Hi, we want a small tabletop robot for video calls and care, for old people who live alone: a friendly little figure with a screen in its body and a camera in its head. The family calls in, and if she isn't in the picture they turn the camera from their end until she is. Our home-care teams install it under our own brand, about 10,000 a year, and a contract maker builds it. I'd like it to leave the factory for €60 or less, without the adapter.

It lives on crowded bedside tables. Keep it under 330 mm tall, 230 mm wide and 1.5 kg, on a foot of 190 x 90 mm at most. It mustn't topple on a 10 degree slope, or when someone presses the call button with 5 N. People will pick it up by the head. The camera should turn at least 110 degrees each way at 25 degrees a second, and have at least 40 degrees of up-and-down travel, mostly upward, at 20 a second. Where the head turns, no gap over 1 mm, please: hair, crumbs, fingertips. The screen should be 5 inches or more, and speech clear to someone hard of hearing. One touch takes a call, one ends it. Lights show four states: link, lock, recording, alarm. Some of the flats get very damp.

It runs on our 12 V, 2 A plug-in adapter (5.5 x 2.1 mm plug) and should draw about 7 W; no mains inside. It must hear our 433 MHz alarm fob and our infrared remote, take a network cable and a USB plug as well as Wi-Fi, and have a real off switch. The maker is an injection moulder with a press shop. They have moulds with side slides but can't mould two colours in one piece, and the line works with screwdrivers: nothing that has to be set by feel.

# The design

**What the bedside table decides**

The small foot and the low mass pull against stability. At 1.35 kg the robot weighs 13.2 N, and that weight has to resist a 5 N press and a 10 degree slope. The second load case is a person lifting it by the head: the neck then carries all that hangs below it, about 1.09 kg or 10.7 N, and if the body swings out level, that weight acts about 80 mm from the neck bearings, which is 0.86 N m. The motors' loads are small beside that.

**Turn the head, tilt only the camera**

The head could nod as a whole. But a ball of 65 mm radius that nods through 40 degrees needs a slot 65 x 0.698 = 45 mm longer than the neck is wide, and that slot would take in fingers. So the ball only turns, and the camera tilts inside it behind a tinted visor. The one moving gap is then a ring: a 60 mm skirt in a 61.2 mm hole, 0.6 mm all round when centred. With 0.75 mm all round, and only screws to centre the collar and the neck, their play could open one side to about 1.1 mm. So two round cups on the neck deck centre the collar's bosses, and the spindle's round shoulder centres the neck, with at most 0.1 mm of play each.

**Screen, sound and keys within 230 mm**

The 5.6 inch module is 126.5 mm wide, and the robot is 202 mm over its flippers. A 7 inch module of about 165 mm would make that 241 mm. The speakers sit at the sides, behind the flippers, because a row of 40 mm speakers under the screen would take the height from 296 to 336 mm. Both are open at the back to the body's air.

A 2.5 mm acrylic cover protects the display, held 1.7 mm off the glass by a foam gasket. It is flat, so it is cut by laser and needs no mould. The two call keys are capacitive pads behind a polycarbonate panel, with no gaps round them to collect dirt. The panel also covers the infrared receiver.

**The foot**

The body leans back 5 degrees on a wedge-shaped base, so the screen faces up toward a seated person. Ten degrees would carry the head another 20 mm back and the mass centre 9 mm nearer the rear feet. Six rubber feet at the rim of the sole span 146 x 60 mm.

A 3 mm steel plate in the base adds 0.17 kg (7,200 mm² x 3 mm x 7.85 g/cm³) where it helps most. Twice that would bring the robot to 1.52 kg, over the limit.

**A neck that wires can pass through**

The camera's and the tilt motor's wires must cross the turning joint. A slip ring would allow endless turning, which nobody asked for, and costs money. A motor on the pan axis would block the way. So the pan motor's shaft stands 24.15 mm beside the axis and drives a 40-tooth acetal gear through a 20-tooth nylon pinion. The hollow spindle has a 13.5 mm bore, which passes the tilt motor's plug (11.8 x 4.5 mm, 12.6 over its corners).

Two 6804 ball bearings sit back to back on a 4 mm ledge, 11 mm apart between centres. The 0.86 N m case puts 0.86 / 0.011 = 78 N on each, little beside this size's static rating of about 2.3 kN. A wave washer preloads them with 40 N, three times the robot's weight, so a straight lift by the head does not open the joint.

The neck deck and the yoke, which carries the spindle, are glass-filled PBT. Glass-filled nylon would grow by some 0.2% in damp air, or 0.06 mm on a 32 mm seat whose tolerance is 0.025 mm. Moulding does not hold that tolerance either, so the seats are bored and the spindle turned afterwards.

**Torque at both axes**

Both motors are cheap 28 mm geared steppers. Each gives about 28 mN m behind its driver.

- Pan: 28 x 2 x 0.9 = 50 mN m at the head. The head, estimated at 0.26 kg, has an inertia of about 2/3 x 0.26 x 0.065² = 0.00073 kg m². Reaching 30 degrees/s in 0.1 s takes 4 mN m; the 5 degree lean adds 2 if the head's mass lies 10 mm off the axis. The rest is for bearings and wires. The motor's shaft turns at 10 rpm.
- Tilt: direct drive. The cradle and camera, taken as 30 g at 25 mm, need 7 mN m, and the wire loop an estimated 6. That is 13 of 28.

Cost rules out servos with encoders. A vane on the pan gear passes a light barrier, and steps are counted from there; the tilt homes against its stop. Stops lie about 5 degrees beyond each range. Moulded fingers nest the motors' ears, so the gear centres need no setting.

**Splitting the ball and the body**

The floor that the neck bolts to should lie in one head shell. It is 59.5 mm across and 57.8 mm below the ball's centre, so the seam has to lean back more than atan(29.7 / 57.8) = 27 degrees. I take 33, which leaves 6.5 mm. Each ear ring is screwed to both shells and ties them together.

The body splits into a front and a rear shell. What is inside the body mounts on the front one and nothing is wired to the back, so the back closes over finished wiring and comes off freely.

**Processes at 10,000 a year**

That volume pays for moulds and progressive dies. The shells, base, collar and flippers are ABS; each colour is a separate piece, and the ear rings are sprayed blue. Side slides form the ears' and flippers' seats. The chassis (1.5 mm) and the display carrier (1 mm) are stamped from galvanised steel. The chassis joins the front shell to the base and carries the rear sockets, so the pull of a plug goes into steel.

**Wires, assembly and service**

The two looms run down the pan axis in a braided sleeve, tied at the yoke and again 129 mm lower. At 125 degrees of pan they twist by 1 to 1.3 degrees per millimetre. Nothing moves below the lower tie. The camera's lead is tied close to the tilt axis, so its plug stays still.

The head is built first, then joined to the deck with bearings, gear and motor. Panel and key board, lamps, screen, main board, neck, flippers and chassis go onto the front shell in that order. Every loom is plugged in and tested before the back goes on with six screws; the base follows with four. Service starts with the same ten screws.

**Check against the brief**

- Height 296 mm (limit 330), width 202 mm (limit 230), foot about 165 x 77 mm (limit 190 x 90): met.
- Mass: 1.35 kg estimated, to be tested.
- Screen 5.6 inches, at least 5 asked: met.
- Pan 125 degrees each way at 30 degrees/s; tilt 30 up and 15 down from the head's own level, at 25 degrees/s: ranges met (110 each way and 40 in all are asked), speeds to be tested.
- Moving gap: 0.6 mm when centred. The play of the collar and the neck can open one side to 0.6 + 0.2 = 0.8 mm, which leaves 0.2 for moulding errors: met only if the collar's hole and the neck's skirt together keep within that. Their tolerances aren't in the model yet and must be agreed with the moulder before release.
- Stability: with the mass centre estimated 104 mm up and 30 mm inside the feet, it tips at atan(30 / 104) = 16 degrees, and at 13.2 x 30 / 40 = 9.9 N on the keys. To be tested.
- Lifting by the head: the bearings are sized above for the robot's weight, not yet for the pull that frees it from the table. The spindle, the neck deck's lugs and the screws have still to be worked out for both; to be tested.
- 12 V supply and no mains inside: met. 7 W: to be tested.
- Call keys, four lamps, fob and infrared receivers, Wi-Fi, network and USB sockets, off switch: provided; radio range to be tested.
- Clear speech and damp rooms: to be tested.
- Nothing set by feel: met. At the cable ties the wires need 3 mm of slack in the sleeve and a 60 mm loop at the camera, and so a gauge. Both leads come marked for their ties, and the marks are that gauge: 18, 78 and 215 mm from the camera, 80 and 217 mm from the tilt motor. The lowest mark shows just below the sleeve, 129 + 3 + 5 = 137 mm past the yoke's.
- €60: not costed; parts, moulding and assembly have to be priced before release. Plain steppers, no encoders, no slip ring and moulded gears serve it.

Weak spots: a push of 13.2 x 30 / 231 = 1.7 N on the head tips the robot. A foot using the full 90 mm would raise that only to about 2.1 N, and would stand out past the body's lower edge. Such a nudge can drop 1.35 kg on someone in bed, so before release the base needs a hold on the table that withstands a nudge, lets go when the robot is lifted by the head and grips again when it is put back. Its strength, and the neck's against that pull, have to be worked out; it adds cost. If someone turns the head by hand, the step count is lost until it homes again, and whether the gears survive it must be tested. With the camera fully down, the visor's rim lies about 33 degrees from the lens axis, so a very wide lens would see it. Pin numbers of the processor, Wi-Fi module and display must be checked before boards are ordered.

**Easily tipped**

Standing firm when the head is nudged is missed: the model that follows has no hold on the table yet, and that holds up its release.

design.py (build123d, millimetres) builds the pieces and their assembly, and ends with product, the parts list, where each made piece names the folder of its shop programs. Its other words: bodies: what moves as one, the first standing still; joins: how the copies of a body hold; joints: a tree, each at 0 in the pose drawn; holds_by: the pair that keeps a setting, or hand, or load; stops: copies that meet at the end of a range; couples: gears, screws, belts and cables; cables: drawn only; order: each copy with the way it comes from, and how far; show: about six seconds of the product at work; in_place: wound, tied or threaded where it sits; yearly: how many are made in a year; spec: the ratings, loads, sizes and flows of such a product; drives: what moves each axis; tools: tool points with their payload; tolerances: datums, sizes and fits that matter, by piece. Part 1 of 3:

FILE: design.py
"""Tabletop care and video-call robot: a leaning torso with a screen, and a ball head that pans and tilts its camera."""

import functools
import math
from bisect import bisect
from itertools import accumulate

from build123d import *


# Body sizes are measured along the leaning body: y = 0 is the seam of the shells, z = 0 the table under it.
LEAN = 5  # the body leans back on its wedge of a base
PAN = 106
PAN_RANGE = 125  # each way
TILT_UP, TILT_DOWN = 30, 15
OVERRUN = 5  # from the end of a range to its stop
WALL = 2.2
DRAFT, LEAST_DRAFT = 1, 0.75  # ribs and bosses; flat seats and pilot holes
RIB = 1.2  # at the tip
PLAY = 0.15  # round a located moulding
LEAD, LEAD_ANGLE = 0.8, 30  # length and slope of a lead-in
NIP = 0.2  # by which a boss falls short, so that its screw clamps the wall beside it
PCB, BOARD_HOLE = 1.6, 3.2

# Thread-forming screws: diameter, length, pilot, clearance hole, boss
SMALL_D, SMALL_L, SMALL_PILOT, SMALL_HOLE, SMALL_BOSS = 2.2, 6.5, 1.7, 2.5, 4.6
SCREW_D, SCREW_L, SCREW_PILOT, SCREW_HOLE, SCREW_BOSS = 2.9, 9.5, 2.3, 3.3, 5.8
MOTOR_SCREW_D, MOTOR_SCREW_L, MOTOR_BOSS = 3.5, 9.5, 7
FILLED_PILOT = 0.88  # of the screw's diameter, in glass-filled PBT
M3, M3_PITCH, M3_L, M3_HOLE = 3, 0.5, 6, 3.4  # machine screws

# Torso
TORSO_ROWS = [(17, 84.5, 39), (50, 91, 53), (100, 95, 56.5), (150, 83.5, 48.5), (180, 59, 27)]  # height, half width, depth ahead of the seam
TORSO_BOTTOM, TORSO_LOFT = 17, (14, 187)
FRONT_FULL = 2.4  # exponent of the front's sections: 2 is an ellipse
REAR_FULL, REAR_DEPTH = 2.2, 1.1  # the back is rounder and deeper
SEAM_DRAFT = 1.5
FACE_Y = -43  # the flat that carries screen, lamps and keys
FACE_BLEND, TORSO_EDGE = 8, 2  # radii round that flat, and along the lower edge
SADDLE_Z, SADDLE_X, SADDLE_SLOPE, SADDLE_R = 157.4, 39, 47, 40  # the scoop between the shoulders
SADDLE_DRAFT = 3
SHELL_SCREWS = [(56, 164, -15), (70, 95, -21), (64, 33, -18)]  # x, z, and y where boss and well meet
WELL_D, WELL_WALL, SPIGOT = 6.6, 1.8, 1  # screw wells, and the recess that centres a boss
GUIDE_RIBS_Z = (27, 46)  # keep the two shells flush
VENT_W, VENT_PITCH, VENT_COUNT, VENT_ROWS = 2, 6, 9, [(31, 8), (122, 20)]  # rows: height, length

# Screen
WINDOW_W, WINDOW_H, WINDOW_Z = 118, 86.4, 95
WINDOW_DEPTH, WINDOW_RIM = 4.5, 1.8
GASKET_T, GASKET_FITTED, GASKET_WEB, GASKET_W, GASKET_H = 2, 1.4, 3.5, 122, 92.4  # it keeps the cover off the display's glass
COVER_T = 2.5
DISPLAY_W, DISPLAY_H, DISPLAY_T, DISPLAY_Z = 126.5, 100, 5.7, 92.4  # 5.6 inch module
GLASS_W, GLASS_H, GLASS_T = 115.2, 87, 1.7  # the glass in its bezel
DISPLAY_PLAY = 0.3
COVER_Y = FACE_Y + WINDOW_DEPTH + COVER_T  # the cover's back
DISPLAY_Y = COVER_Y + GASKET_FITTED
CARRIER_Y = DISPLAY_Y + DISPLAY_T
CARRIER_T, CARRIER_W, CARRIER_H, CARRIER_Z, CARRIER_FLANGE, CARRIER_BEND = 1, 124, 88, 90, 7, 1
CARRIER_SCREWS = [(x, z) for x in (-69, 69) for z in (-24, 24)]  # from its middle
CARRIER_EAR, CARRIER_KEY = 10, (30, 20, 5)  # ear width; x, z and size of the pilot hole
STUD_D, STUD_L = 4.2, 6  # self-clinching standoff M3

# Lamps
LAMP_W, LAMP_H, LAMP_PITCH, LAMP_COUNT, LAMP_Z = 7.5, 3.2, 14.5, 4, 149.7
LAMP_X = [(k - (LAMP_COUNT - 1) / 2) * LAMP_PITCH for k in range(LAMP_COUNT)]
LAMP_BAR_W, LAMP_BAR_H, LAMP_BAR_T = 56, 6, 1.6
LAMP_BOARD_W, LAMP_BOARD_H, LAMP_BOARD_X, LAMP_BOARD_Y, LAMP_SCREW_X = 83, 10, 5.5, -36.4, 32
LAMP_SOCKET = (41, 0)  # at the board's end, so that the loom runs far from the pan gear

# Key panel
PANEL_TOP, PANEL_A, PANEL_B, PANEL_CENTRE, PANEL_T = 48.2, 58, 28.3, 53, 1.5  # an ellipse, cut off at the top
TAPE = 0.1
PANEL_FLOOR, PANEL_PLAY = 2, 0.4
PANEL_PEGS, PEG_D = [(-47, 43), (47, 43)], 2.4
KEY_X, KEY_Z, SENSOR_X = 14, 36.3, 30  # the two keys; infrared receiver on the left, microphone on the right
REMOTE_LENS_D, REMOTE_LENS_H = 9.5, 0.8  # the dome in front of that receiver
REMOTE_HOLE = 8  # in the floor behind the panel
KEY_BOARD_W, KEY_BOARD_H, KEY_BOARD_Z, KEY_SCREW_X, KEY_GAP = 88, 15, 34, 39.5, 6
KEY_BOARD_Y = FACE_Y + PANEL_T + TAPE + PANEL_FLOOR + KEY_GAP  # pads and boot press on that floor, and leave the panel's tape unloaded
KEY_SOCKET = (0, -2.5)
TOUCH_W, TOUCH_H, TOUCH_T = 10, 7, 6.5  # conductive foam, 8 high when free and 6 as fitted
MIC_D, MIC_H, MIC_PORT = 6, 2.7, 2
BOOT_D, BOOT_H, BOOT_BORE = 8.4, 6.8, 4  # 30 Shore A, squeezed to 6

# Flippers and speakers
SEAT_X, SEAT_Z, SEAT_LEAN = 81.8, 112.3, 10  # the flat that a flipper covers
SEAT_GROOVE = (1.5, 0.6)  # half width and depth of the lead-in on the rear shell's edge
FLIPPER_L, FLIPPER_W, FLIPPER_H, FLIPPER_TRIM = 115, 65, 17.5, (1.2, 0.6)  # the trim leaves a land round the rim
FLIPPER_SINK = 0.35  # how much of its ellipsoid's height lies under the rim
SPEAKER_UP = 10  # from the flipper's middle
GRILLE_HOLE, GRILLE_PITCH, GRILLE_RINGS = 1.8, 4.1, 5
SPEAKER_D, SPEAKER_H, SPEAKER_RIM, SPEAKER_RIM_H, SPEAKER_TRAY, SPEAKER_FLOOR, SPEAKER_CUP = 40, 5.5, 2.6, 0.7, 3, 32.6, 17
SPEAKER_SHEET, SPEAKER_Z = 0.5, 4.6
FOAM_T, FOAM_FITTED, FOAM_D, FOAM_BORE = 2, 1.4, 40, 34
CUP_Z, CUP_T, CUP_L, CUP_W, CUP_D, CUP_RING, CUP_SCREW = -3.2, 2, 84, 27, 46, 43.2, 27
CUP_LUG_X, CUP_LUG_Y, CUP_LUG_Z, CUP_LUG_W, CUP_LUG_H = 36, -13, -9.5, 8, 10  # two lugs, screwed to the front shell
SPEAKER_TAGS = (9, -9)

# Base
BASE_ROWS = [(-6, 75, 27, 39), (19, 83, 36, 41.5)]  # height, half width, depth ahead, depth behind
BASE_LIFT, BASE_EDGE = 1.5, 3
BASE_SCREWS = [(x, y) for x in (-38, 38) for y in (-13, 21)]
BASE_BOSS = WELL_D + 2 * WELL_WALL
HATCH_X = 47  # half width of the opening in the torso's floor
FOOT_D, FOOT_H = 10, 2
FEET = [(way * x, y) for way in (-1, 1) for x, y in ((20, -20.3), (69, 2), (20, 31.3))]  # at the rim of the base's sole
BALLAST_T, BALLAST_X, BALLAST_Y, BALLAST_CORNER, BALLAST_R = 3, 72, 30, (42, 13), 8  # it lies in the base and lowers the mass centre
BALLAST_AT, BALLAST_Z, BALLAST_HOLE, BALLAST_SCREW_X = 4, 11, 11, 20  # its middle lies behind the seam
BASE_RIBS_X = (-58, -BALLAST_SCREW_X, BALLAST_SCREW_X, 58)

# Chassis: it ties the shells to the base and carries the socket board
CHASSIS_T, CHASSIS_X, CHASSIS_Y, CHASSIS_CORNER, CHASSIS_R, CHASSIS_BEND = 1.5, 75, 33, (42, 14), 8, 1.5
CHASSIS_Z = TORSO_BOTTOM + WALL + CHASSIS_Y * math.tan(math.radians(LEAST_DRAFT))
CHASSIS_KEY = (20, -22, 5)  # x, y and size of the pilot hole
TONGUE_X, TONGUE_R, RELIEF_Y = 45, 3, -18  # its tongue slides between two ribs of the front shell
TAB_X, TAB_Y, TAB_Z, TAB_W, TAB_H = 53, -23, 9, 10, 14  # two upturned tabs, screwed to the front shell
PILLAR_L, PILLAR_AF, PILLAR_STUD = 20, 5.5, 6  # hexagon standoff M3, male and female
PILLARS = [(-36.5, 13), (36.5, 13), (-8, 24)]

# Rear sockets
BAY_W, BAY_H, BAY_Y, BAY_Z = 80, 22, 49.7, 49.5  # the recess in the back
SOCKET_BOARD_W, SOCKET_BOARD_FRONT, SOCKET_BOARD_REAR = 82, 8, 45.8
SOCKET_BOARD_Z = CHASSIS_Z + CHASSIS_T + PILLAR_L
SOCKET_Z = SOCKET_BOARD_Z + PCB
JACK_X, JACK_Y, JACK_HOLE = -7, 33, 11  # DC socket 5.5 x 2.1; its centre terminal
JACK_W, JACK_H, JACK_L, JACK_FRONT, JACK_AXIS, JACK_DEEP, JACK_MOUTH, JACK_PIN = 9, 11, 14.5, 13.7, 6.5, 9.5, 6.4, 2
JACK_TAGS = [(0, 0, 0), (0, 6, 0), (-4.7, 3, 90)]  # slots 3 x 1 in the board: x, y and turn
PLUG_BARREL, PLUG_GRIP, PLUG_L, CORD_D = 5.5, 9.5, 30, 3.4
SWITCH_X, SWITCH_Y, SWITCH_L, SWITCH_W, SWITCH_H, SWITCH_TRAVEL = -31, 43.2, 8.6, 4.4, 4.5, 2
LEVER_X, LEVER_Y, LEVER_L = 2, 1.5, 4
KNOB_W, KNOB_H, KNOB_PROUD, KNOB_DRAFT, KNOB_FLANGE, KNOB_PLAY, KNOB_SLIP = 3.6, 5, 7, 2, (12, 8, 1.2), 0.2, 0.06  # its flange is trapped behind the wall
KNOB_SLOT = (6.8, 6.2)
SWITCH_PINS, SWITCH_PIN_HOLE, SWITCH_LEGS, SWITCH_LEG_HOLE = (-2, 0, 2), 0.9, (-4.1, 4.1), 1.5
USB_X, USB_W, USB_H, USB_Z = 10.5, 16, 8.6, 3.8  # opening for USB type A
LAN_X, LAN_W, LAN_H, LAN_Z = 29.5, 17.6, 15, 7  # opening for RJ45
MOUTH_Y, LAN_PEG, LAN_PEG_PITCH, LAN_PEG_BACK = BAY_Y - 1.2, 3.25, 11.43, 10.95  # the sockets reach into the bay's wall
SUPPLY_SOCKET, DATA_SOCKET = (-20, 13), (20, 13)

# Main board, seen from behind, and what hangs on it
MAIN_W, MAIN_H = 120, 80
MAIN_SCREWS = [(x, y) for x in (-55, 55) for y in (-35, 35)]
MAIN_SOCKETS = {"supply": (42, -34), "keys": (-26, -34), "display": (-2, -35), "data": (-14, 17), "camera": (-23, -14), "tilt": (10, 18), "pan": (34, 34),
                "home": (54, 22), "lamps": (-40, 34), "alarm": (-26, 34), "left": (-54, 24), "right": (-54, 14), "aerial": (-50.5, -1.6)}
SHIELD_AT, SHIELD_W, SHIELD_H, SHIELD_T = (0, -6), 32, 4, 0.2
RECEIVER_W, RECEIVER_H, RECEIVER_AT, RECEIVER_DROP, RECEIVER_SCREW = 44, 16, (37, 13), 7, 18  # it hangs under the neck deck
HELIX_AT, HELIX_D, HELIX_L, HELIX_WIRE, HELIX_STEM = (-19.5, -5.5), 5.5, 32, 0.8, 5  # its aerial, a coiled quarter wave
AERIAL_L, AERIAL_W, AERIAL_T, AERIAL_Y = 36, 6, 0.2, 38.5

NECK_Y = -4
COLLAR_T, COLLAR_FLARE, COLLAR_GAP, COLLAR_BACK = 2.4, 2.4, 0.1, 47.3
COLLAR_SCREWS = [(x, y) for x in (-33, 33) for y in (-16, 16)]
SKIRT_D, SKIRT_T, SKIRT_LIFT, NECK_GAP, NECK_PLAY = 60, 2, 2.5, 0.6, 0.1  # the play of the collar and of the neck where they are centred
DECK_Z, DECK_X, DECK_FRONT, DECK_REAR, DECK_R, DECK_RIM, DECK_RIB = 153.6, 48, -21.5, 42, 12, 6, 1.6
LUG_X, LUG_Y, LUG_Z, LUG_T, LUG_H, LUG_REACH = 55, -20, 149, 2.6, 9, 5
GUSSET_SET = 0.5  # the gussets stop this far short of their bosses' tips
SLOT_X, SLOT_Y, SLOT_OVER, SLOT_UNDER, SLOT_PLAY = (22, 28, 34), 33, 5, 8, 0.2  # ribs in the rear shell that catch the deck
BEARING_BORE, BEARING_D, BEARING_W, BEARING_INNER, BEARING_LEDGE = 20, 32, 7, 23.8, 29  # ball bearing 6804
BEARING_SPACE, HOUSING_WALL = 4, 2.5  # two of them, back to back on a ledge; the wave washer preloads both through their balls
BEARING_Z = DECK_Z - BEARING_W
BEARINGS_Z = (BEARING_Z, DECK_Z + BEARING_SPACE)
MODULE, GEAR_TEETH, PINION_TEETH, BACKLASH, PRESSURE_ANGLE = 0.8, 40, 20, 0.15, 20
CENTRES = MODULE * (GEAR_TEETH + PINION_TEETH) / 2 + PLAY  # opened by the play of the motor in its nest and of the gear on its spindle
GEAR_Z, GEAR_W, GEAR_HUB, GEAR_KEYED = 136.5, 4, 23.4, 8
GATE_R, GATE_D, GATE_SINK = 12.4, 3, 0.6  # a pocket keeps the gear's gate off the shim
VANE_R, VANE_W, VANE_T = 23, 4, 1.2  # passes the home switch
STOP_R, STOP_H, STOP_L, STOP_W, STOP_BITE = 17.7, 3.3, 6, 2.6, 2  # the vane's root meets two blocks under the deck
PINION_Z, PINION_W, PINION_GROOVE = 135.5, 6, (4, 5.3, 3.6)
KEEPER_L, KEEPER_GAP = 6, 0.6  # a tongue of the deck keeps the pinion on its shaft
WASHER_D, WASHER_BORE, WASHER_T, WASHER_H, SHIM_T = 28, 20.3, 0.3, 0.9, 0.5  # the wave washer is 1.8 high when free
CLIP_T, CLIP_GROOVE, CLIP_SLOT, CLIP_B, CLIP_LUG, CLIP_GAP = 1.2, 19, 1.3, 2.6, 4, 3.6  # DIN 471, 20 x 1.2
CLIP_Z = GEAR_Z - WASHER_H - 2 * SHIM_T - CLIP_T
HOME_R, HOME_BACK, HOME_SCREW, HOME_W, HOME_SLOT, HOME_ARM, HOME_TAB = 19.2, 28.5, 33.5, 6, 3, 3.5, 2
HOME_Z = GEAR_Z + GEAR_W + VANE_T / 2 + HOME_SLOT / 2 + HOME_ARM  # its upper face

# Geared stepper, 28 mm can
CAN, CAN_H, CAN_OFFSET, EAR_PITCH, EAR_W, EAR_T, EAR_HOLE = 28, 19, 8, 35, 7, 0.8, 4.2
NOSE_D, NOSE_H, SHAFT_D, SHAFT_L, FLATS, FLATS_L, BOX_W, BOX_OUT = 9, 1.5, 5, 10, 3, 6, 14.6, 17
SHAFT_PRESS, SHAFT_SLIP = 0.08, 0.08  # the nylon pinion is pressed on the flats, the cradle slides on
NEST_W, NEST_T, NEST_H = 1.4, 1.6, 1.6  # fingers on the motors' bosses, which locate the ears
PAN_MOTOR_Z = PINION_Z - (SHAFT_L - FLATS_L)

# Head, measured from the ball's centre: the face looks to -y, the ears lie on x
HEAD_Z, HEAD_R, HEAD_WALL = 231.5, 65, 2.5
SEAM_LEAN, SEAM_GAP = 33, 0.6  # the seam's plane leans back from upright
LIP_H, LIP_T, LIP_PLAY = 2.6, 1, 0.45
FLOOR_Z = -55.6  # inside the rear shell
THROAT_SIDE = (14, 2.5)  # widens the opening in that floor
SKIRT_Z = DECK_Z + SKIRT_LIFT - HEAD_Z
BLEND_R, SKIRT_FLARE = 8, 0.25  # the neck flows into the ball
BLEND_LAND = 0.6  # in place of a feather edge
VISOR_UP, VISOR_ANGLE, VISOR_R, VISOR_T, LEDGE_ANGLE, LEDGE_T = 8, 33, 35, 1.6, 29.5, 1.6
PLINTH_R, PLINTH_X, HOOP_R, HOOP_X = 27.8, 61, 24, 62.2  # the white bead under an ear, and its spigot
RING_R, RING_LAND, GROOVE_R, GROOVE_X, GROOVE_W = 26.4, 0.9, 22.6, 67.4, 0.7
CAP_R, CAP_X, CAP_TOP, CAP_T, CAP_PLAY = 15.7, 73, 77.3, 1.5, 0.2
BAR_X, BAR_T, BAR_W, EAR_SCREW = 68, 2, 8, 9  # the bar across an ear ring
CATCH_X, LEG_W, LEG_T, BARB, BARB_H, BARB_RAMP = 65.4, 6, 1.1, 0.7, 1.7, 25  # the cap's four snap legs; the ramp lets it be prised off
CAP_TURN, CENTRING_TURN, CENTRING_W, CENTRING_PLAY, CENTRING_DRAFT = 45, 13, 1.6, 0.1, 4  # the legs stand beside the bar; pairs of ribs between them centre the cap
NOTCH_TURN, NOTCH_W, NOTCH_X = 30, 3, 71  # lets a blade under the cap

# Yoke and cradle
YOKE_R, YOKE_T, ARM_X, ARM_FOOT, ARM_TOP, ARM_T, ARM_DRAFT = 26.5, 2.5, 24.5, 10, 9, 2.2, 0.6
YOKE_SCREWS = [(x, y) for x in (-12.5, 12.5) for y in (-12.5, 12.5)]
SHOULDER_D, THROAT_D, SPINDLE_FLATS, SPINDLE_END = 23, 17, 17.4, 2.5
SPINDLE_BORE, BORE_EDGE = 13.5, 1  # passes a 5-way JST PH plug, 11.8 x 4.5; its mouth is rounded for the looms
PRESS_D = BEARING_BORE + 0.01  # js7: the upper bearing is pressed on
SPINDLE_D = BEARING_BORE - 0.06  # js7: the lower bearing slides under the wave washer, with 0.04 to 0.07 of play
SHOULDER_Z = BEARINGS_Z[1] + BEARING_W - HEAD_Z
PRESS_Z = SHOULDER_Z - BEARING_W
WEB_Y, WEB_Z, WEB_T = -10, -19, 1.8  # stiffens the arms, and stops the cradle
TILT_MOTOR_X, BUSH_X = 31.5, -27
ARM_SLOT = 11
CHEEK_X, CHEEK_R, HUB_D = 15.2, 8, 9
STUB_D, STUB_L = 6, 6
BUSH_D, BUSH_PLAY, BUSH_FLANGE, BUSH_W, BUSH_SCREW, END_PLAY = 9.5, 0.3, 1.8, 14, 10, 0.4
PLATE_Y, PLATE_W, PLATE_WINDOW = -18, 34, (18, 14)
FINGER_L, FINGER_W, FINGER_ANGLE = 24, 5, 16.5
CAMERA_Y, CAMERA_W, CAMERA_PCB, CAMERA_PITCH = -24, 32, 1.2, 28
CAMERA_SOCKET, CAMERA_SOCKET_Z = (8, 4, 4.5), -4
HOLDER_W, HOLDER_H, LENS_D, LENS_Y = 16, 9, 14, -52  # lens M12 x 0.5

# The camera and tilt looms: tied on the cradle, on the yoke and on a guide under the deck
LOOM_D = 2.6  # each bundle
TIE_W, TIE_T, TIE_HEAD, TIE_INSIDE = 2.5, 1, (5, 4.7, 3.6), 4.8
ANCHOR_W, ANCHOR_WAIST, ANCHOR_END = 10, 6, 4.5  # a tongue, its waist for the tie, and its length beyond that
CRADLE_TIE_Y, CRADLE_TIE_Z = -4, 4  # the camera's loom leaves the cradle at the tilt axis
YOKE_TIE_DROP = 13  # from the top of the web
TILT_LOOP = [(7, 1.5), (15.5, -3.5), (14.5, -13), (6, -18.5), (-3, -22.5)]  # y and z of the 60 mm of loom between those two ties
SLEEVE_D, SLEEVE_T, SLEEVE_L, SLEEVE_TAPER = ANCHOR_WAIST, 0.3, 115, 12
GUIDE_Z, GUIDE_RIM, GUIDE_SCREW, GUIDE_FORK = 128, 5, (22, 17), (8, 7)
EYE_W, EYE_H, EYE_R = 16, 8, 2.4  # passes the plugs
STEM_L, STEM_T, STEM_RIB = 62, 1.5, 7
STEM_Y = SLEEVE_D / 2 + 0.2  # the face along which the sleeve lies

UP, DOWN = (Align.CENTER, Align.CENTER, Align.MIN), (Align.CENTER, Align.CENTER, Align.MAX)
FAR = 300  # past every piece


def tan(degrees):
    return math.tan(math.radians(degrees))


def polar(r, degrees):
    return r * math.cos(math.radians(degrees)), r * math.sin(math.radians(degrees))


def facing(side, x, y, z):
    """A place whose z looks to the front (side -1) or the back (side 1), and whose y points up."""
    return Plane((x, y, z), x_dir=(-side, 0, 0), z_dir=(0, side, 0)).location


def both(points):
    """The points and their images on the other side of x = 0."""
    return [(way * x, *rest) for x, *rest in points for way in (-1, 1)]


BODY = Rot(-LEAN, 0, 0)
TABLE = BODY.inverse()  # the table, as the body sees it
SEATS = [Rot(0, 0, turn) * Location((SEAT_X, 0, SEAT_Z), (0, 90 - SEAT_LEAN, 0)) for turn in (180, 0)]  # z outward, x downward
CUP_SEATS = [seat * Location((-SPEAKER_UP, 0, 0), (0, 0, turn)) for seat, turn in zip(SEATS, (180, 0))]  # y to the back
SEAM = Rot(90 - SEAM_LEAN, 0, 0)  # the head shells' own axes: z is the way the front shell leaves
FACE = SEAM.inverse() * Rot(90 - VISOR_UP, 0, 0)  # the visor, as the shells see it
EARS = [Rot(0, way * 90, 0) for way in (1, -1)]
FLIP = Rot(180, 0, 0)
# Where the cable ties lie on their pieces: z runs through the piece to the looms
GUIDE_TIE = facing(-1, 0, STEM_Y + TIE_INSIDE - LOOM_D - 2 * SLEEVE_T, ANCHOR_END - STEM_L)
YOKE_TIE = facing(1, 0, WEB_Y - (TIE_INSIDE - LOOM_D) / 2, WEB_Z - YOKE_TIE_DROP)
CRADLE_TIE = Pos(0, CRADLE_TIE_Y, CRADLE_TIE_Z + (TIE_INSIDE - LOOM_D) / 2) * FLIP


class Post(BasePartObject):
    """A drafted boss or pin. Its tip, d across, lies at z = 0, and it grows toward -z."""

    def __init__(self, d, length, draft=DRAFT, mode=Mode.ADD):
        cone = Solid.make_cone(d / 2, d / 2 + length * tan(draft), length, Plane((0, 0, 0), x_dir=(1, 1, 0), z_dir=(0, 0, -1)))
        super().__init__(cone, mode=mode)


class Pilot(Post):
    """A cored hole for a thread-forming screw. Its mouth lies at z = 0, and it narrows toward -z."""

    def __init__(self, d, depth):
        super().__init__(d, depth, -LEAST_DRAFT, Mode.SUBTRACT)


class Rib(BasePartObject):
    """A drafted rib. Its tip, w by h, lies at z = 0, and it grows toward -z."""

    def __init__(self, w, h, length, draft=DRAFT, mode=Mode.ADD):
        grow = length * tan(draft)
        wedge = Solid.make_wedge(w, length, h, -grow, -grow, w + grow, h + grow, Plane((-w / 2, -h / 2, 0), x_dir=(1, 0, 0), z_dir=(0, 1, 0)))
        super().__init__(wedge, mode=mode)


def turned(points):
    """The solid of revolution about z with this outline of (radius, z)."""
    with BuildPart() as body:
        with BuildSketch(Plane.XZ):
            Polygon(*points, align=None)
        revolve(axis=Axis.Z)
    return body.part


def tie_slots(length=TIE_INSIDE):
    """The two slots that a cable tie passes. The looms run along y."""
    w = (ANCHOR_W - ANCHOR_WAIST) / 2 + 2 * PLAY
    with BuildPart() as slots:
        with Locations((0, 0, TIE_INSIDE / 2)), GridLocations(ANCHOR_WAIST + w, 0, 2, 1):
            Box(w, TIE_W + 1, length, align=DOWN)
    return slots.part


# ---------------------------------------------------------------- torso


def torso_size(z):
    """Half width and front depth at height z, on the smooth curve through the rows."""
    weights = [math.prod((z - other[0]) / (row[0] - other[0]) for other in TORSO_ROWS if other is not row) for row in TORSO_ROWS]
    return [sum(w * row[i] for w, row in zip(weights, TORSO_ROWS)) for i in (1, 2)]


def arch(z, half, y0, y1, full):
    """Half a section at height z, from the seam at y0 out to y1; it leaves the seam with draft."""
    lean, turns = tan(SEAM_DRAFT) * abs(y1 - y0), [k * math.pi / 400 for k in range(401)]
    rise = [math.sin(t) ** (2 / full) if 0 < k < 400 else 0 for k, t in enumerate(turns)]
    fine = [Vector((half - lean * r) * math.copysign(abs(math.cos(t)) ** (2 / full), math.cos(t)), y0 + (y1 - y0) * r, z) for t, r in zip(turns, rise)]
    run = [0, *accumulate((b - a).length for a, b in zip(fine, fine[1:]))]
    spots = [(bisect(run, s := run[-1] * k / 12) - 1, s) for k in range(1, 12)]
    points = [fine[0], *(fine[i] + (fine[i + 1] - fine[i]) * ((s - run[i]) / (run[i + 1] - run[i])) for i, s in spots), fine[-1]]
    ways = [Vector(-lean, way * (y1 - y0), 0).normalized() * (run[-1] / 12) for way in (1, -1)]
    return Edge.make_spline(points, ways, parameters=list(range(13)), scale=False)


@functools.cache
def egg(side, inset=0):
    """The front (-1) or rear (1) half of the uncut torso; with an inset it reaches 1 past the seam."""
    sections = []
    for k in range(14):
        z = TORSO_LOFT[0] + (TORSO_LOFT[1] - TORSO_LOFT[0]) * k / 13
        factors = (1, REAR_DEPTH if side > 0 else 1)
        half, depth = (f * size - inset * math.hypot(1, f * (above - below)) for f, size, above, below in zip(factors, torso_size(z), torso_size(z + 0.5), torso_size(z - 0.5)))
        edge = arch(z, half, -side * bool(inset), side * depth, REAR_FULL if side > 0 else FRONT_FULL)
        sections.append(Wire([edge, Edge.make_line(edge @ 1, edge @ 0)]))
    return Solid.make_loft(sections)


@functools.cache
def over_seat(side):
    """All that lies outside a flipper's seat. The flipper rests on the front shell; the rear shell slides in under it, with play and a lead-in."""
    (half, deep), low, end = SEAT_GROOVE, -PLAY * (side > 0), FAR / 2
    groove = [(-half, low), (0, low - deep), (half, low)] if side > 0 else []
    with BuildPart() as room:
        with BuildSketch(Plane.YZ):
            Polygon((-end, low), *groove, (end, low), (end, end), (-end, end), align=None)
        extrude(amount=end, both=True)
    return room.part


@functools.cache
def torso(side, inset=0):
    """That half with its flats: the face or the socket bay, the floor and the flippers' seats."""
    with BuildPart() as body:
        add(egg(side, inset))
        if side < 0:
            with Locations(facing(-1, 0, FACE_Y + inset, WINDOW_Z)):
                Box(FAR, FAR, FAR, align=UP, mode=Mode.SUBTRACT)
            if not inset:
                fillet(body.faces().filter_by(Plane.XZ).sort_by(Axis.Y)[0].edges(), FACE_BLEND)
        else:
            with BuildSketch(facing(1, 0, BAY_Y - inset, BAY_Z)):
                RectangleRounded(BAY_W + 2 * inset, BAY_H + 2 * inset, 2 + inset)
            extrude(amount=20, taper=-5, mode=Mode.SUBTRACT)
        with Locations(Location((0, 0, TORSO_BOTTOM + inset), (side * LEAST_DRAFT, 0, 0))):
            Box(FAR, FAR, FAR, align=DOWN, mode=Mode.SUBTRACT)
        if inset:
            with Locations(*[seat * Location((0, 0, -inset), (-side * LEAST_DRAFT, 0, 0)) for seat in CUP_SEATS]):
                Box(FAR, FAR, FAR, align=UP, mode=Mode.SUBTRACT)
        else:
            floor = body.faces().filter_by(GeomType.PLANE).sort_by(Axis.Z)[0]
            fillet(floor.edges().sort_by(SortBy.LENGTH)[-1], TORSO_EDGE)
            with Locations(*SEATS):
                add(over_seat(side), mode=Mode.SUBTRACT)
    return body.part


@functools.cache
def saddle(side, lift=0, flare=0):
    """All that lies above the scoop between the shoulders; it rises from the seam toward that side."""
    with BuildPart() as scoop:
        with BuildSketch((Location((0, 0, SADDLE_Z + lift), (side * SADDLE_DRAFT, 0, 0)) * Plane.XZ.location)) as trough:
            x, rise = SADDLE_X - flare, 90
            Polygon((-x, 0), (x, 0), (x + rise / tan(SADDLE_SLOPE), rise), (-x - rise / tan(SADDLE_SLOPE), rise), align=None)
            fillet(trough.vertices().group_by(Axis.Y)[0], SADDLE_R)
        extrude(amount=FAR / 2, both=True)
    return scoop.part


@functools.cache
def ports():
    """What opens the flippers' seats round the speakers, and the floor round the base's bosses."""
    r, end = CUP_RING / 2 + PLAY, SCREW_BOSS / 2 + 2 * PLAY
    tip = (CUP_SCREW * r) / (r - end)  # the ends bear on the flipper's two bosses
    x, y = r * r / tip, r * math.sqrt(1 - (r / tip) ** 2)
    with BuildPart() as cutters:
        with BuildSketch(*[seat * Pos(-SPEAKER_UP, 0, -2 * WALL) for seat in SEATS]):
            with BuildLine():
                for way in (1, -1):
                    Polyline((way * x, -y), (way * tip, 0), (way * x, y))
                    ThreePointArc((-x, way * y), (0, way * r), (x, way * y))
            make_face()
        extrude(amount=60)
        with BuildSketch(Plane.XY.offset(TORSO_BOTTOM + 2 * WALL)) as hatch:
            r = BASE_BOSS / 2 + 2 * PLAY
            (x, front), (_, rear) = BASE_SCREWS[-2:]
            Polygon((x + r, front - r), (HATCH_X, 0), (x + r, rear + r), (-x - r, rear + r), (-HATCH_X, 0), (-x - r, front - r), align=None)
            fillet([v for v in hatch.vertices() if abs(v.Y) > 1], r)
        extrude(amount=-60)
    return cutters.part


def panel_outline(grow=0):
    with BuildSketch() as outline:
        with Locations((0, PANEL_CENTRE)):
            Ellipse(PANEL_A + grow, PANEL_B + grow)
        with Locations((0, PANEL_TOP + grow)):
            Rectangle(FAR, FAR, align=(Align.CENTER, Align.MIN), mode=Mode.SUBTRACT)
        fillet(outline.vertices().group_by(Axis.Y)[-1], 1 + grow)
    return outline.sketch


def make_front_shell():
    reach = 30  # bosses and ribs run forward into the wall
    small = [facing(1, *p) for p in both([(LAMP_SCREW_X, LAMP_BOARD_Y, LAMP_Z), (KEY_SCREW_X, KEY_BOARD_Y, KEY_BOARD_Z)])]
    closing = [(x, y, z) for x, z, y in both(SHELL_SCREWS)]
    carrying = [(x, CARRIER_Y, CARRIER_Z + z) for x, z in CARRIER_SCREWS] + both([(LUG_X, LUG_Y, LUG_Z), (TAB_X, TAB_Y, CHASSIS_Z + TAB_Z)])
    cups = [seat * facing(1, x, CUP_LUG_Y, CUP_LUG_Z) for seat in CUP_SEATS for x in (-CUP_LUG_X, CUP_LUG_X)]
    large = [facing(1, *p) for p in carrying + closing] + cups
    side_x, half_h, fence = DISPLAY_W / 2 + DISPLAY_PLAY + 2, DISPLAY_H / 2 + DISPLAY_PLAY + 2, CARRIER_Y - 1
    low, high = DISPLAY_Z + DISPLAY_H / 2 + DISPLAY_PLAY + PLAY, SHELL_SCREWS[0][1]
    with BuildPart() as fittings:
        with Locations(*large):
            Post(SCREW_BOSS, reach)
        with Locations(*small):
            Post(SMALL_BOSS, reach)
        with Locations(*[facing(1, x, fence, z) for x, z in both([(side_x, 55), (side_x, 128)])]):
            Rib(4, RIB, reach)  # fence round the display
        with Locations(*[facing(1, x, fence, z) for x, z in both([(52, DISPLAY_Z - half_h)])]):
            Rib(RIB, 4, reach)
        with Locations(*[facing(1, *p) for p in both([((LUG_X + SHELL_SCREWS[0][0]) / 2, LUG_Y - GUSSET_SET, (low + high) / 2)])]):
            Rib(RIB, high - low, reach, LEAST_DRAFT)  # gussets tie the neck deck's bosses to the face and to the shoulders' bosses
        with Locations(*[facing(1, *p) for p in both([(LUG_X + reach / 2, LUG_Y - GUSSET_SET, LUG_Z)])]):
            Rib(reach, RIB, reach, LEAST_DRAFT)  # and to the side walls
        with Locations(*[boss * Pos(0, -CUP_LUG_Z / 2, -2 * GUSSET_SET) for boss in cups]):
            Rib(RIB, -CUP_LUG_Z, reach, LEAST_DRAFT)  # webs for the speaker cups' bosses
        with Locations(*[facing(1, *p) for p in both([(TONGUE_X + 2 * PLAY + RIB / 2, TAB_Y, CHASSIS_Z)])]):
            Rib(RIB, 4 * CHASSIS_T, reach, LEAST_DRAFT)  # guide the chassis's tongue
        with Locations(facing(1, 0, FACE_Y + WINDOW_DEPTH, WINDOW_Z)):
            Rib(WINDOW_W + 2 * WINDOW_RIM, WINDOW_H + 2 * WINDOW_RIM, reach)  # seat of the cover
        with BuildSketch(facing(-1, 0, FACE_Y + PANEL_T + TAPE + PANEL_FLOOR, 0)):
            add(panel_outline(WALL))  # floor of the key panel's recess
        extrude(amount=reach)
        with Locations(*large):
            Pilot(SCREW_PILOT, reach)  # cored down to the wall
        add(torso(-1, WALL / 2), mode=Mode.INTERSECT)
    with BuildPart() as shell:
        add(torso(-1))
        add(torso(-1, WALL), mode=Mode.SUBTRACT)
        add(saddle(-1), mode=Mode.SUBTRACT)
        add(ports(), mode=Mode.SUBTRACT)
        add(fittings.part)
        with BuildSketch(facing(-1, 0, FACE_Y + WINDOW_DEPTH + 0.5, WINDOW_Z)):
            RectangleRounded(WINDOW_W - 0.3, WINDOW_H - 0.3, 0.8)
        extrude(amount=WINDOW_DEPTH + 2, taper=-2, mode=Mode.SUBTRACT)
        with BuildSketch(facing(-1, 0, FACE_Y + PANEL_T + TAPE, 0)):
            add(panel_outline(PANEL_PLAY))
        extrude(amount=2 * PANEL_T, mode=Mode.SUBTRACT)
        with BuildSketch(facing(-1, 0, FACE_Y, 0)):
            with Locations(*[(x, LAMP_Z) for x in LAMP_X]):
                RectangleRounded(LAMP_W, LAMP_H, 1)
            with Locations((-SENSOR_X, KEY_Z)):
                Circle(REMOTE_HOLE / 2)
            with Locations((SENSOR_X, KEY_Z)):
                Circle(BOOT_BORE / 2 - PLAY)
            with Locations(*PANEL_PEGS):
                Circle(PEG_D / 2 + PLAY)
        extrude(amount=-WINDOW_DEPTH, mode=Mode.SUBTRACT)
        with Locations(*small):
            Pilot(SMALL_PILOT, SMALL_L - PCB + 0.5)
    return shell.part


def make_rear_shell():
    reach = 85  # wells and ribs run back into the wall
    wells = both(SHELL_SCREWS)
    with BuildPart() as fittings:
        for high, z in ((SLOT_OVER, DECK_Z + SLOT_PLAY + SLOT_OVER / 2), (SLOT_UNDER, DECK_Z - DECK_RIM - SLOT_PLAY - SLOT_UNDER / 2)):
            with Locations(*[facing(-1, way * x, SLOT_Y, z) for x in SLOT_X for way in (-1, 1)]):
                Rib(RIB, high, reach)  # slots for the neck deck
        with Locations(facing(1, 0, SLOT_Y + 3 * LEAD, DECK_Z - DECK_RIM / 2)):
            Rib(FAR, DECK_RIM, 3 * LEAD, LEAD_ANGLE, mode=Mode.SUBTRACT)  # their lead-in
        with Locations(*[facing(-1, x, y - SPIGOT, z) for x, z, y in wells]):
            Post(WELL_D + 2 * WELL_WALL, reach, LEAST_DRAFT)
        with BuildPart(mode=Mode.PRIVATE) as room:
            add(torso(1, WALL / 2))
            with Locations(facing(-1, 0, 0, WINDOW_Z)):
                Box(FAR, FAR, FAR, align=UP)
        add(room.part, mode=Mode.INTERSECT)
    with BuildPart() as guides:
        for z in GUIDE_RIBS_Z:
            inside = torso_size(z)[0] - WALL
            with Locations(*[facing(-1, x, 0, z) for x in (1 - inside, inside - 1)]):
                Rib(7, RIB, 35)
        add(torso(1, WALL / 2), mode=Mode.INTERSECT)
        for z in GUIDE_RIBS_Z:
            inside = torso_size(z - RIB)[0] - WALL - 2 * PLAY
            with BuildSketch(Plane.XY.offset(z)):
                with Locations((1.7 - inside, 0), (inside - 1.7, 0)):
                    Trapezoid(3, 2.5, 90 - LEAD_ANGLE / 2, rotation=180, align=(Align.CENTER, Align.MIN))  # tongues that lead into the front shell
            extrude(amount=(RIB - 0.1) / 2, both=True)
    with BuildPart() as shell:
        add(torso(1))
        add(torso(1, WALL), mode=Mode.SUBTRACT)
        add(saddle(1), mode=Mode.SUBTRACT)
        add(ports(), mode=Mode.SUBTRACT)
        add(fittings.part)
        add(guides.part)
        with Locations(*[facing(-1, x, y + WALL, z) for x, z, y in wells]):
            Post(WELL_D, reach, LEAST_DRAFT, mode=Mode.SUBTRACT)
        with Locations(*[facing(-1, x, y - SPIGOT, z) for x, z, y in wells]):
            Hole(SCREW_HOLE / 2, SPIGOT + WALL + 1)
            Post(SCREW_BOSS + 8 * PLAY, SPIGOT, -20, mode=Mode.SUBTRACT)  # centres the boss
        with BuildSketch(facing(-1, 0, BAY_Y - WALL + LEAD, SOCKET_Z)) as openings:
            with Locations((JACK_X, JACK_AXIS)):
                Circle(JACK_HOLE / 2)
            with Locations((SWITCH_X, SWITCH_W / 2)):
                RectangleRounded(*KNOB_SLOT, 0.6)
            with Locations((USB_X, USB_Z)):
                RectangleRounded(USB_W, USB_H, 0.8)
            with Locations((LAN_X, LAN_Z)):
                RectangleRounded(LAN_W, LAN_H, 0.8)
        extrude(amount=-WALL, mode=Mode.SUBTRACT)
        extrude(openings.sketch, amount=LEAD + PLAY, taper=-LEAD_ANGLE, mode=Mode.SUBTRACT)  # leads the sockets in as the shell closes
        with BuildSketch(facing(-1, 0, CHASSIS_Y, 0)):  # vents
            for z, length in VENT_ROWS:
                with Locations((0, z)), GridLocations(VENT_PITCH, 0, VENT_COUNT, 1):
                    SlotOverall(length, VENT_W, rotation=90)
        extrude(amount=-reach, mode=Mode.SUBTRACT)
    return shell.part


def make_collar():
    with BuildPart() as collar:
        for side in (-1, 1):
            with BuildPart():
                add(egg(side))
                add(saddle(side, COLLAR_GAP), mode=Mode.INTERSECT)
        with Locations(*[(x, NECK_Y + y, DECK_Z) for x, y in COLLAR_SCREWS]), Locations(FLIP):
            Post(SCREW_BOSS, 15)
        with BuildPart(mode=Mode.SUBTRACT):
            add(saddle(-1, COLLAR_GAP + COLLAR_T, COLLAR_FLARE))
            add(saddle(1, COLLAR_GAP + COLLAR_T, COLLAR_FLARE), mode=Mode.INTERSECT)
        with Locations(facing(1, 0, COLLAR_BACK, DECK_Z)):
            Box(FAR, FAR, FAR, align=UP, mode=Mode.SUBTRACT)  # a land for the gate
        with Locations((0, NECK_Y, DECK_Z + 1)):
            Cylinder(SKIRT_D / 2 + NECK_GAP, 30, align=UP, mode=Mode.SUBTRACT)
        with Locations(*[(x, NECK_Y + y, DECK_Z) for x, y in COLLAR_SCREWS]):
            with Locations(FLIP):
                Pilot(SCREW_PILOT, SCREW_L - WALL + 0.6)
    return collar.part


@functools.cache
def wedge(inset=0):
    """The base's outer form, or with an inset the room in it."""
    sections = [Wire([arch(z, half - inset, 0, inset - front, FRONT_FULL), arch(z, half - inset, 0, rear - inset, FRONT_FULL)]) for z, half, front, rear in BASE_ROWS]
    with BuildPart() as body:
        add(Solid.make_loft(sections, ruled=True))
        with Locations(TABLE * Pos(0, 0, BASE_LIFT + inset)):
            Box(FAR, FAR, FAR, align=DOWN, mode=Mode.SUBTRACT)
        fillet(body.faces().filter_by(GeomType.PLANE).sort_by(Axis.Z)[0].edges(), BASE_EDGE - inset)
    return body.part


@functools.cache
def under_torso():
    """All that lies above the torso's floor, which rises from the seam both ways."""
    with BuildPart() as above:
        with BuildSketch(Plane.YZ):
            rise = FAR * tan(LEAST_DRAFT)
            Polygon((0, TORSO_BOTTOM), (FAR, TORSO_BOTTOM + rise), (FAR, FAR), (-FAR, FAR), (-FAR, TORSO_BOTTOM + rise), align=None)
        extrude(amount=FAR, both=True)
    return above.part


def foot_place(x, y):
    """On the base's sole, square to the table."""
    return Location((x, y, FOOT_H / math.cos(math.radians(LEAN)) + y * tan(LEAN)), (LEAN, 0, 0))


def make_base():
    screws = both([(BALLAST_SCREW_X, BALLAST_AT, BALLAST_Z)])
    with BuildPart() as fittings:
        with Locations(*[(x, y, CHASSIS_Z - NIP) for x, y in BASE_SCREWS]):
            Post(BASE_BOSS, 30)
        with Locations(*screws):
            Post(SCREW_BOSS, 30)
        with Locations(TABLE * Pos(0, 0, BASE_LIFT + WALL / 2)):
            Box(FAR, FAR, FAR, align=DOWN, mode=Mode.SUBTRACT)
    with BuildPart() as ribs:  # they carry the ballast
        with Locations(*[(x, 0, BALLAST_Z) for x in BASE_RIBS_X]):
            Rib(RIB, 100, 20)
        add(wedge(WALL / 2), mode=Mode.INTERSECT)
    with BuildPart() as base:
        add(wedge())
        add(wedge(WALL), mode=Mode.SUBTRACT)
        add(under_torso(), mode=Mode.SUBTRACT)
        add(fittings.part)
        add(ribs.part)
        with Locations(*[(x, y, CHASSIS_Z - WALL) for x, y in BASE_SCREWS]):
            Post(WELL_D, 30, mode=Mode.SUBTRACT)
            Hole(M3_HOLE / 2, 2 * WALL)
        with Locations(*screws):
            Pilot(SCREW_PILOT, SCREW_L - BALLAST_T + 0.6)
        with Locations(*[foot_place(x, y) for x, y in FEET]):
            Post(FOOT_D + 2 * PLAY, 2, 15, mode=Mode.SUBTRACT)
    return base.part


def ballast_outline():
    """Its corners, each with its radius."""
    x, y = BALLAST_CORNER
    half = [(x, -BALLAST_Y), (BALLAST_X, -y), (BALLAST_X, y), (x, BALLAST_Y)]
    return [(way * x, way * y, BALLAST_R) for way in (1, -1) for x, y in half]


def rounded(corners):
    """An outline whose corners are x, y and a radius, which may be 0."""
    with BuildSketch() as outline:
        Polygon(*[(x, y) for x, y, _ in corners], align=None)
        for x, y, r in corners:
            if r:
                fillet(outline.vertices().sort_by_distance((x, y, 0))[0], r)
    return outline.sketch


def make_ballast():
    with BuildPart() as plate:
        with BuildSketch():
            add(rounded(ballast_outline()))
            with Locations(*[(x, y - BALLAST_AT) for x, y in BASE_SCREWS]):
                Circle(BALLAST_HOLE / 2, mode=Mode.SUBTRACT)  # they locate it on the base's bosses
            with Locations(*both([(BALLAST_SCREW_X, 0)])):
                Circle(M3_HOLE / 2, mode=Mode.SUBTRACT)
        extrude(amount=BALLAST_T)
    return plate.part


def chassis_outline(tab_end, tab_r=0):
    """Its corners, each with its radius; the tabs lie flat and reach to this y."""
    (x, y), inner, outer = CHASSIS_CORNER, TAB_X - TAB_W / 2, TAB_X + TAB_W / 2
    half = [(TONGUE_X, -CHASSIS_Y, TONGUE_R), (TONGUE_X, RELIEF_Y, 1), (inner, RELIEF_Y, 1), (inner, tab_end, tab_r), (outer, tab_end, tab_r), (outer, RELIEF_Y, 1),
            (CHASSIS_X, -y, CHASSIS_R), (CHASSIS_X, y, CHASSIS_R), (x, CHASSIS_Y, CHASSIS_R)]
    return half + [(-x, y, r) for x, y, r in half[::-1]]


def make_chassis():
    outside = CHASSIS_BEND + CHASSIS_T
    with BuildPart() as tab:
        with BuildSketch(Plane.YZ):
            with Locations((TAB_Y + TAB_H, TAB_H)):
                RectangleRounded(2 * TAB_H, 2 * TAB_H, outside)
                RectangleRounded(2 * (TAB_H - CHASSIS_T), 2 * (TAB_H - CHASSIS_T), CHASSIS_BEND, mode=Mode.SUBTRACT)
            with Locations((TAB_Y, 0)):
                Rectangle(outside, TAB_H, align=Align.MIN, mode=Mode.INTERSECT)
        extrude(amount=TAB_W / 2, both=True)
        fillet(tab.edges().filter_by(Axis.Y).group_by(Axis.Z)[-1], TONGUE_R)
        with Locations(facing(-1, 0, TAB_Y, TAB_Z)):
            Hole(M3_HOLE / 2, outside)
    with BuildPart() as chassis:
        with BuildSketch():
            add(rounded(chassis_outline(TAB_Y + outside)))
            with Locations(*BASE_SCREWS, *PILLARS):
                Circle(M3 / 2, mode=Mode.SUBTRACT)  # tapped M3
            with Locations(CHASSIS_KEY[:2]):
                Circle(CHASSIS_KEY[2] / 2, mode=Mode.SUBTRACT)
        extrude(amount=CHASSIS_T)
        with Locations((-TAB_X, 0), (TAB_X, 0)):
            add(tab.part)
    return chassis.part


@functools.cache
def dome(inset=0):
    """The ellipsoid that a flipper is cut from."""
    widen, high = 1 / math.sqrt(1 - FLIPPER_SINK**2), FLIPPER_H / (1 - FLIPPER_SINK)
    ball = Solid.make_sphere(1, Plane((0, 0, 0), x_dir=(0, 0, -1), z_dir=(1, 0, 0)))
    sizes = (*((size / 2 + trim) * widen - inset for size, trim in zip((FLIPPER_L, FLIPPER_W), FLIPPER_TRIM)), high - inset)
    return ball.transform_geometry(Matrix([[sizes[0], 0, 0, 0], [0, sizes[1], 0, 0], [0, 0, sizes[2], -FLIPPER_SINK * high], [0, 0, 0, 1]]))


def make_flipper():
    bosses = [(x - SPEAKER_UP, 0, CUP_Z) for x in (-CUP_SCREW, CUP_SCREW)]
    seat = SPEAKER_Z + FOAM_FITTED
    with BuildPart() as fittings:
        with Locations(*bosses), Locations(FLIP):
            Post(SCREW_BOSS, 2 * FLIPPER_H)
        with Locations(Pos(-SPEAKER_UP, 0, seat) * FLIP):
            Post(FOAM_D - 1.6, FLIPPER_H)  # presses the speaker's foam ring
            Post(FOAM_BORE + 1.6, FLIPPER_H, -DRAFT, mode=Mode.SUBTRACT)
        with Locations(*bosses), Locations(FLIP):
            Pilot(SCREW_PILOT, 2 * FLIPPER_H)  # cored down to the wall
        add(dome(WALL / 2), mode=Mode.INTERSECT)
    with BuildPart() as flipper:
        with BuildSketch():
            Ellipse(FLIPPER_L / 2, FLIPPER_W / 2)
        extrude(amount=2 * FLIPPER_H)
        add(dome(), mode=Mode.INTERSECT)
        add(dome(WALL), mode=Mode.SUBTRACT)
        add(fittings.part)
        with BuildSketch(Plane.XY.offset(seat)):
            with Locations((-SPEAKER_UP, 0)):
                Circle(GRILLE_HOLE / 2)
                for ring in range(1, GRILLE_RINGS):
                    with PolarLocations(ring * GRILLE_PITCH, 6 * ring):
                        Circle(GRILLE_HOLE / 2)
        extrude(amount=FLIPPER_H, mode=Mode.SUBTRACT)
        with BuildPart(mode=Mode.SUBTRACT):  # the outer ring lies beyond the speaker's seal, so its holes are blind
            with Locations((-SPEAKER_UP, 0, seat)), PolarLocations(GRILLE_RINGS * GRILLE_PITCH, 6 * GRILLE_RINGS):
                Cylinder(GRILLE_HOLE / 2, FLIPPER_H, align=UP)
            add(dome(WALL / 2), mode=Mode.SUBTRACT)
    return flipper.part

def make_speaker_cup():
    """Its floor is open, so that the speaker breathes into the torso."""
    rim = SPEAKER_Z - SPEAKER_RIM_H - SPEAKER_SHEET
    bore, nest, outer = SPEAKER_D / 2 - 1.7, SPEAKER_D / 2 + PLAY, CUP_RING / 2
    lugs = [(x, CUP_LUG_Y + LUG_T / 2) for x in (-CUP_LUG_X, CUP_LUG_X)]
    with BuildPart() as cup:
        with BuildSketch(Plane.XY.offset(CUP_Z)):
            Circle(CUP_D / 2)
            RectangleRounded(CUP_L, CUP_W, 1.5)
            Circle(bore - 0.1, mode=Mode.SUBTRACT)
            with Locations((-CUP_SCREW, 0), (CUP_SCREW, 0)):
                Circle(SCREW_HOLE / 2, mode=Mode.SUBTRACT)
        extrude(amount=-CUP_T)
        add(turned([(bore - 0.1, CUP_Z), (outer, CUP_Z), (outer - 0.15, SPEAKER_Z), (nest + 0.2, SPEAKER_Z), (nest, rim), (bore, rim)]))
        with Locations(*[Pos(x, y, CUP_Z - CUP_LUG_H) * FLIP for x, y in lugs]):
            Rib(CUP_LUG_W, LUG_T - CUP_LUG_H * tan(LEAST_DRAFT), CUP_LUG_H - CUP_T, LEAST_DRAFT)
        with Locations(*[facing(1, x, y, CUP_LUG_Z) for x, y in lugs]):
            Hole(SCREW_HOLE / 2, LUG_T)
    return cup.part


def make_foam_ring():
    with BuildPart() as ring:
        Cylinder(FOAM_D / 2, FOAM_T, align=UP)
        Hole(FOAM_BORE / 2)
    return ring.part


def make_key_panel():
    with BuildPart() as panel:
        with BuildSketch():
            add(panel_outline())
            with Locations((SENSOR_X, KEY_Z)):
                Circle(MIC_PORT / 2, mode=Mode.SUBTRACT)  # microphone port
        extrude(amount=-PANEL_T)
        lens = Plane.XZ.shift_origin((-SENSOR_X, 0, 0)).offset(-KEY_Z)
        with BuildSketch(lens):
            with BuildLine():
                crown = TangentArc((0, REMOTE_LENS_H), (REMOTE_LENS_D / 2, 0), tangent=(1, 0))
                Polyline(crown @ 1, (0, 0), crown @ 0)
            make_face()
        revolve(axis=Axis(lens.origin, (0, 0, 1)))
        with Locations(*[(x, z, -PANEL_T) for x, z in PANEL_PEGS]):
            Cone(PEG_D / 2 - 0.2, PEG_D / 2, PANEL_FLOOR, align=DOWN)
    return panel.part


def make_lamp_guide():
    with BuildPart() as guide:
        with BuildSketch():
            RectangleRounded(LAMP_BAR_W, LAMP_BAR_H, 1)
        extrude(amount=-LAMP_BAR_T)
        with BuildSketch():
            with Locations(*[(x, 0) for x in LAMP_X]):
                RectangleRounded(LAMP_W - 2 * PLAY, LAMP_H - 2 * PLAY, 1 - PLAY)
        extrude(amount=WALL)
        with Locations(*[Pos(x, 0, FACE_Y + WALL - LAMP_BOARD_Y) * FLIP for x in (1.5 - LAMP_BAR_W / 2, 0, LAMP_BAR_W / 2 - 1.5)]):
            Rib(RIB, LAMP_BAR_H - 2, LAMP_BOARD_Y - FACE_Y - WALL - LAMP_BAR_T, 2)  # the lamp board bears on these
    return guide.part


def make_display_gasket():
    with BuildPart() as gasket:
        with BuildSketch():
            RectangleRounded(GASKET_W, GASKET_H, GASKET_WEB + 0.5)
            RectangleRounded(GASKET_W - 2 * GASKET_WEB, GASKET_H - 2 * GASKET_WEB, 0.5, mode=Mode.SUBTRACT)
        extrude(amount=GASKET_T)
    return gasket.part


def make_display_cover():
    with BuildPart() as cover:
        with BuildSketch():
            RectangleRounded(GASKET_W, GASKET_H, GASKET_WEB + 0.5)
        extrude(amount=COVER_T)
    return cover.part


def make_display_carrier():
    outside = CARRIER_BEND + CARRIER_T
    with BuildPart() as carrier:
        with BuildSketch(Plane.YZ):
            with Locations((0, CARRIER_FLANGE)):
                RectangleRounded(CARRIER_H, 2 * CARRIER_FLANGE, outside)
                RectangleRounded(CARRIER_H - 2 * CARRIER_T, 2 * (CARRIER_FLANGE - CARRIER_T), CARRIER_BEND, mode=Mode.SUBTRACT)
                Rectangle(FAR, FAR, align=(Align.CENTER, Align.MIN), mode=Mode.SUBTRACT)
        extrude(amount=CARRIER_W / 2, both=True)
        with BuildSketch():
            with Locations(*{(0, y) for _, y in CARRIER_SCREWS}):
                RectangleRounded(2 * CARRIER_SCREWS[-1][0] + CARRIER_EAR, CARRIER_EAR, 3)
        extrude(amount=CARRIER_T)
        with Locations(*CARRIER_SCREWS):
            Hole(M3_HOLE / 2, 2 * CARRIER_T)
        with Locations(*MAIN_SCREWS):
            Hole(STUD_D / 2, 2 * CARRIER_T)
        with Locations(CARRIER_KEY[:2]):
            Hole(CARRIER_KEY[2] / 2, 2 * CARRIER_T)
    return carrier.part


def make_microphone_boot():
    with BuildPart() as boot:
        with BuildSketch(Plane.XZ):
            grip = MIC_D / 2 - 0.1
            Polygon((grip, 0), (BOOT_D / 2, 0), (BOOT_D / 2, MIC_H + 1), (BOOT_BORE / 2 + 1.3, BOOT_H), (BOOT_BORE / 2, BOOT_H), (BOOT_BORE / 2, MIC_H), (grip, MIC_H), align=None)
        revolve(axis=Axis.Z)
    return boot.part


def make_switch_knob():
    """z points out of the bay, from the face of the flange that lies behind the wall."""
    length, deep = KNOB_PLAY + WALL + KNOB_PROUD, SWITCH_Y + SWITCH_H / 2 + LEVER_L + 2 * PLAY - (BAY_Y - WALL - KNOB_PLAY)
    with BuildPart() as knob:
        with Locations((0, 0, length)):
            Rib(KNOB_W, KNOB_H, length, KNOB_DRAFT)
        fillet(knob.edges().filter_by(lambda edge: edge.center().Z > 1), 0.6)
        with BuildSketch():
            RectangleRounded(*KNOB_FLANGE[:2], 1)
        extrude(amount=-KNOB_FLANGE[2])
        with BuildSketch(Plane.XY.offset(deep)):
            Rectangle(LEVER_X + KNOB_SLIP, LEVER_Y + KNOB_SLIP)  # slides on the switch's lever
        extrude(amount=-length, mode=Mode.SUBTRACT)
        chamfer(knob.faces().sort_by(Axis.Z)[0].inner_wires()[0].edges(), 0.3)
        with Locations(Pos(0, 0, deep) * FLIP):
            Pilot(LEVER_Y - 0.1, length - deep - WALL)  # cores the fin
    return knob.part


def bare_board(w, h, holes, d, centre=(0, 0)):
    with BuildPart() as board:
        with BuildSketch():
            with Locations(centre):
                RectangleRounded(w, h, 2)
            with Locations(*holes):
                Circle(d / 2, mode=Mode.SUBTRACT)
        extrude(amount=PCB)
    return board.part


def make_main_board():
    return bare_board(MAIN_W, MAIN_H, MAIN_SCREWS, BOARD_HOLE)


def make_socket_board():
    with BuildPart() as board:
        add(bare_board(SOCKET_BOARD_W, SOCKET_BOARD_REAR - SOCKET_BOARD_FRONT, PILLARS, BOARD_HOLE, (0, (SOCKET_BOARD_FRONT + SOCKET_BOARD_REAR) / 2)))
        for pins, d in ((SWITCH_PINS, SWITCH_PIN_HOLE), (SWITCH_LEGS, SWITCH_LEG_HOLE)):
            with Locations(*[(SWITCH_X + x, SWITCH_Y, PCB) for x in pins]):
                Hole(d / 2)
        with BuildSketch():
            with Locations((LAN_X, MOUTH_Y - LAN_PEG_BACK)), GridLocations(LAN_PEG_PITCH, 0, 2, 1):
                Circle(LAN_PEG / 2)
            with Locations(*[Location((JACK_X + x, JACK_Y + y), turn) for x, y, turn in JACK_TAGS]):
                SlotOverall(3, 1)
        extrude(amount=PCB, mode=Mode.SUBTRACT)
    return board.part


def make_lamp_board():
    return bare_board(LAMP_BOARD_W, LAMP_BOARD_H, both([(LAMP_SCREW_X, 0)]), SMALL_HOLE, (LAMP_BOARD_X, 0))


def make_key_board():
    return bare_board(KEY_BOARD_W, KEY_BOARD_H, both([(KEY_SCREW_X, 0)]), SMALL_HOLE)


# ---------------------------------------------------------------- neck


def motor_boss(length):
    """A boss with three fingers that nest a stepper's ear. The ear lies on z = 0 and points to +x."""
    with BuildSketch() as ear:
        with Locations((-EAR_W / 2, 0)):
            SlotOverall(2 * EAR_W + PLAY, EAR_W + PLAY)
    with BuildPart() as boss:
        with Locations((0, 0, NEST_H)), PolarLocations(EAR_W / 2 + NEST_T / 4, 3, -90, 270):
            Rib(1.5 * NEST_T, NEST_W, length + NEST_H)
        extrude(ear.sketch, amount=NEST_H, mode=Mode.SUBTRACT)
        extrude(Pos(0, 0, NEST_H - LEAD) * ear.sketch, amount=LEAD, taper=-LEAD_ANGLE, mode=Mode.SUBTRACT)
        Post(MOTOR_BOSS, length)
    return boss.part
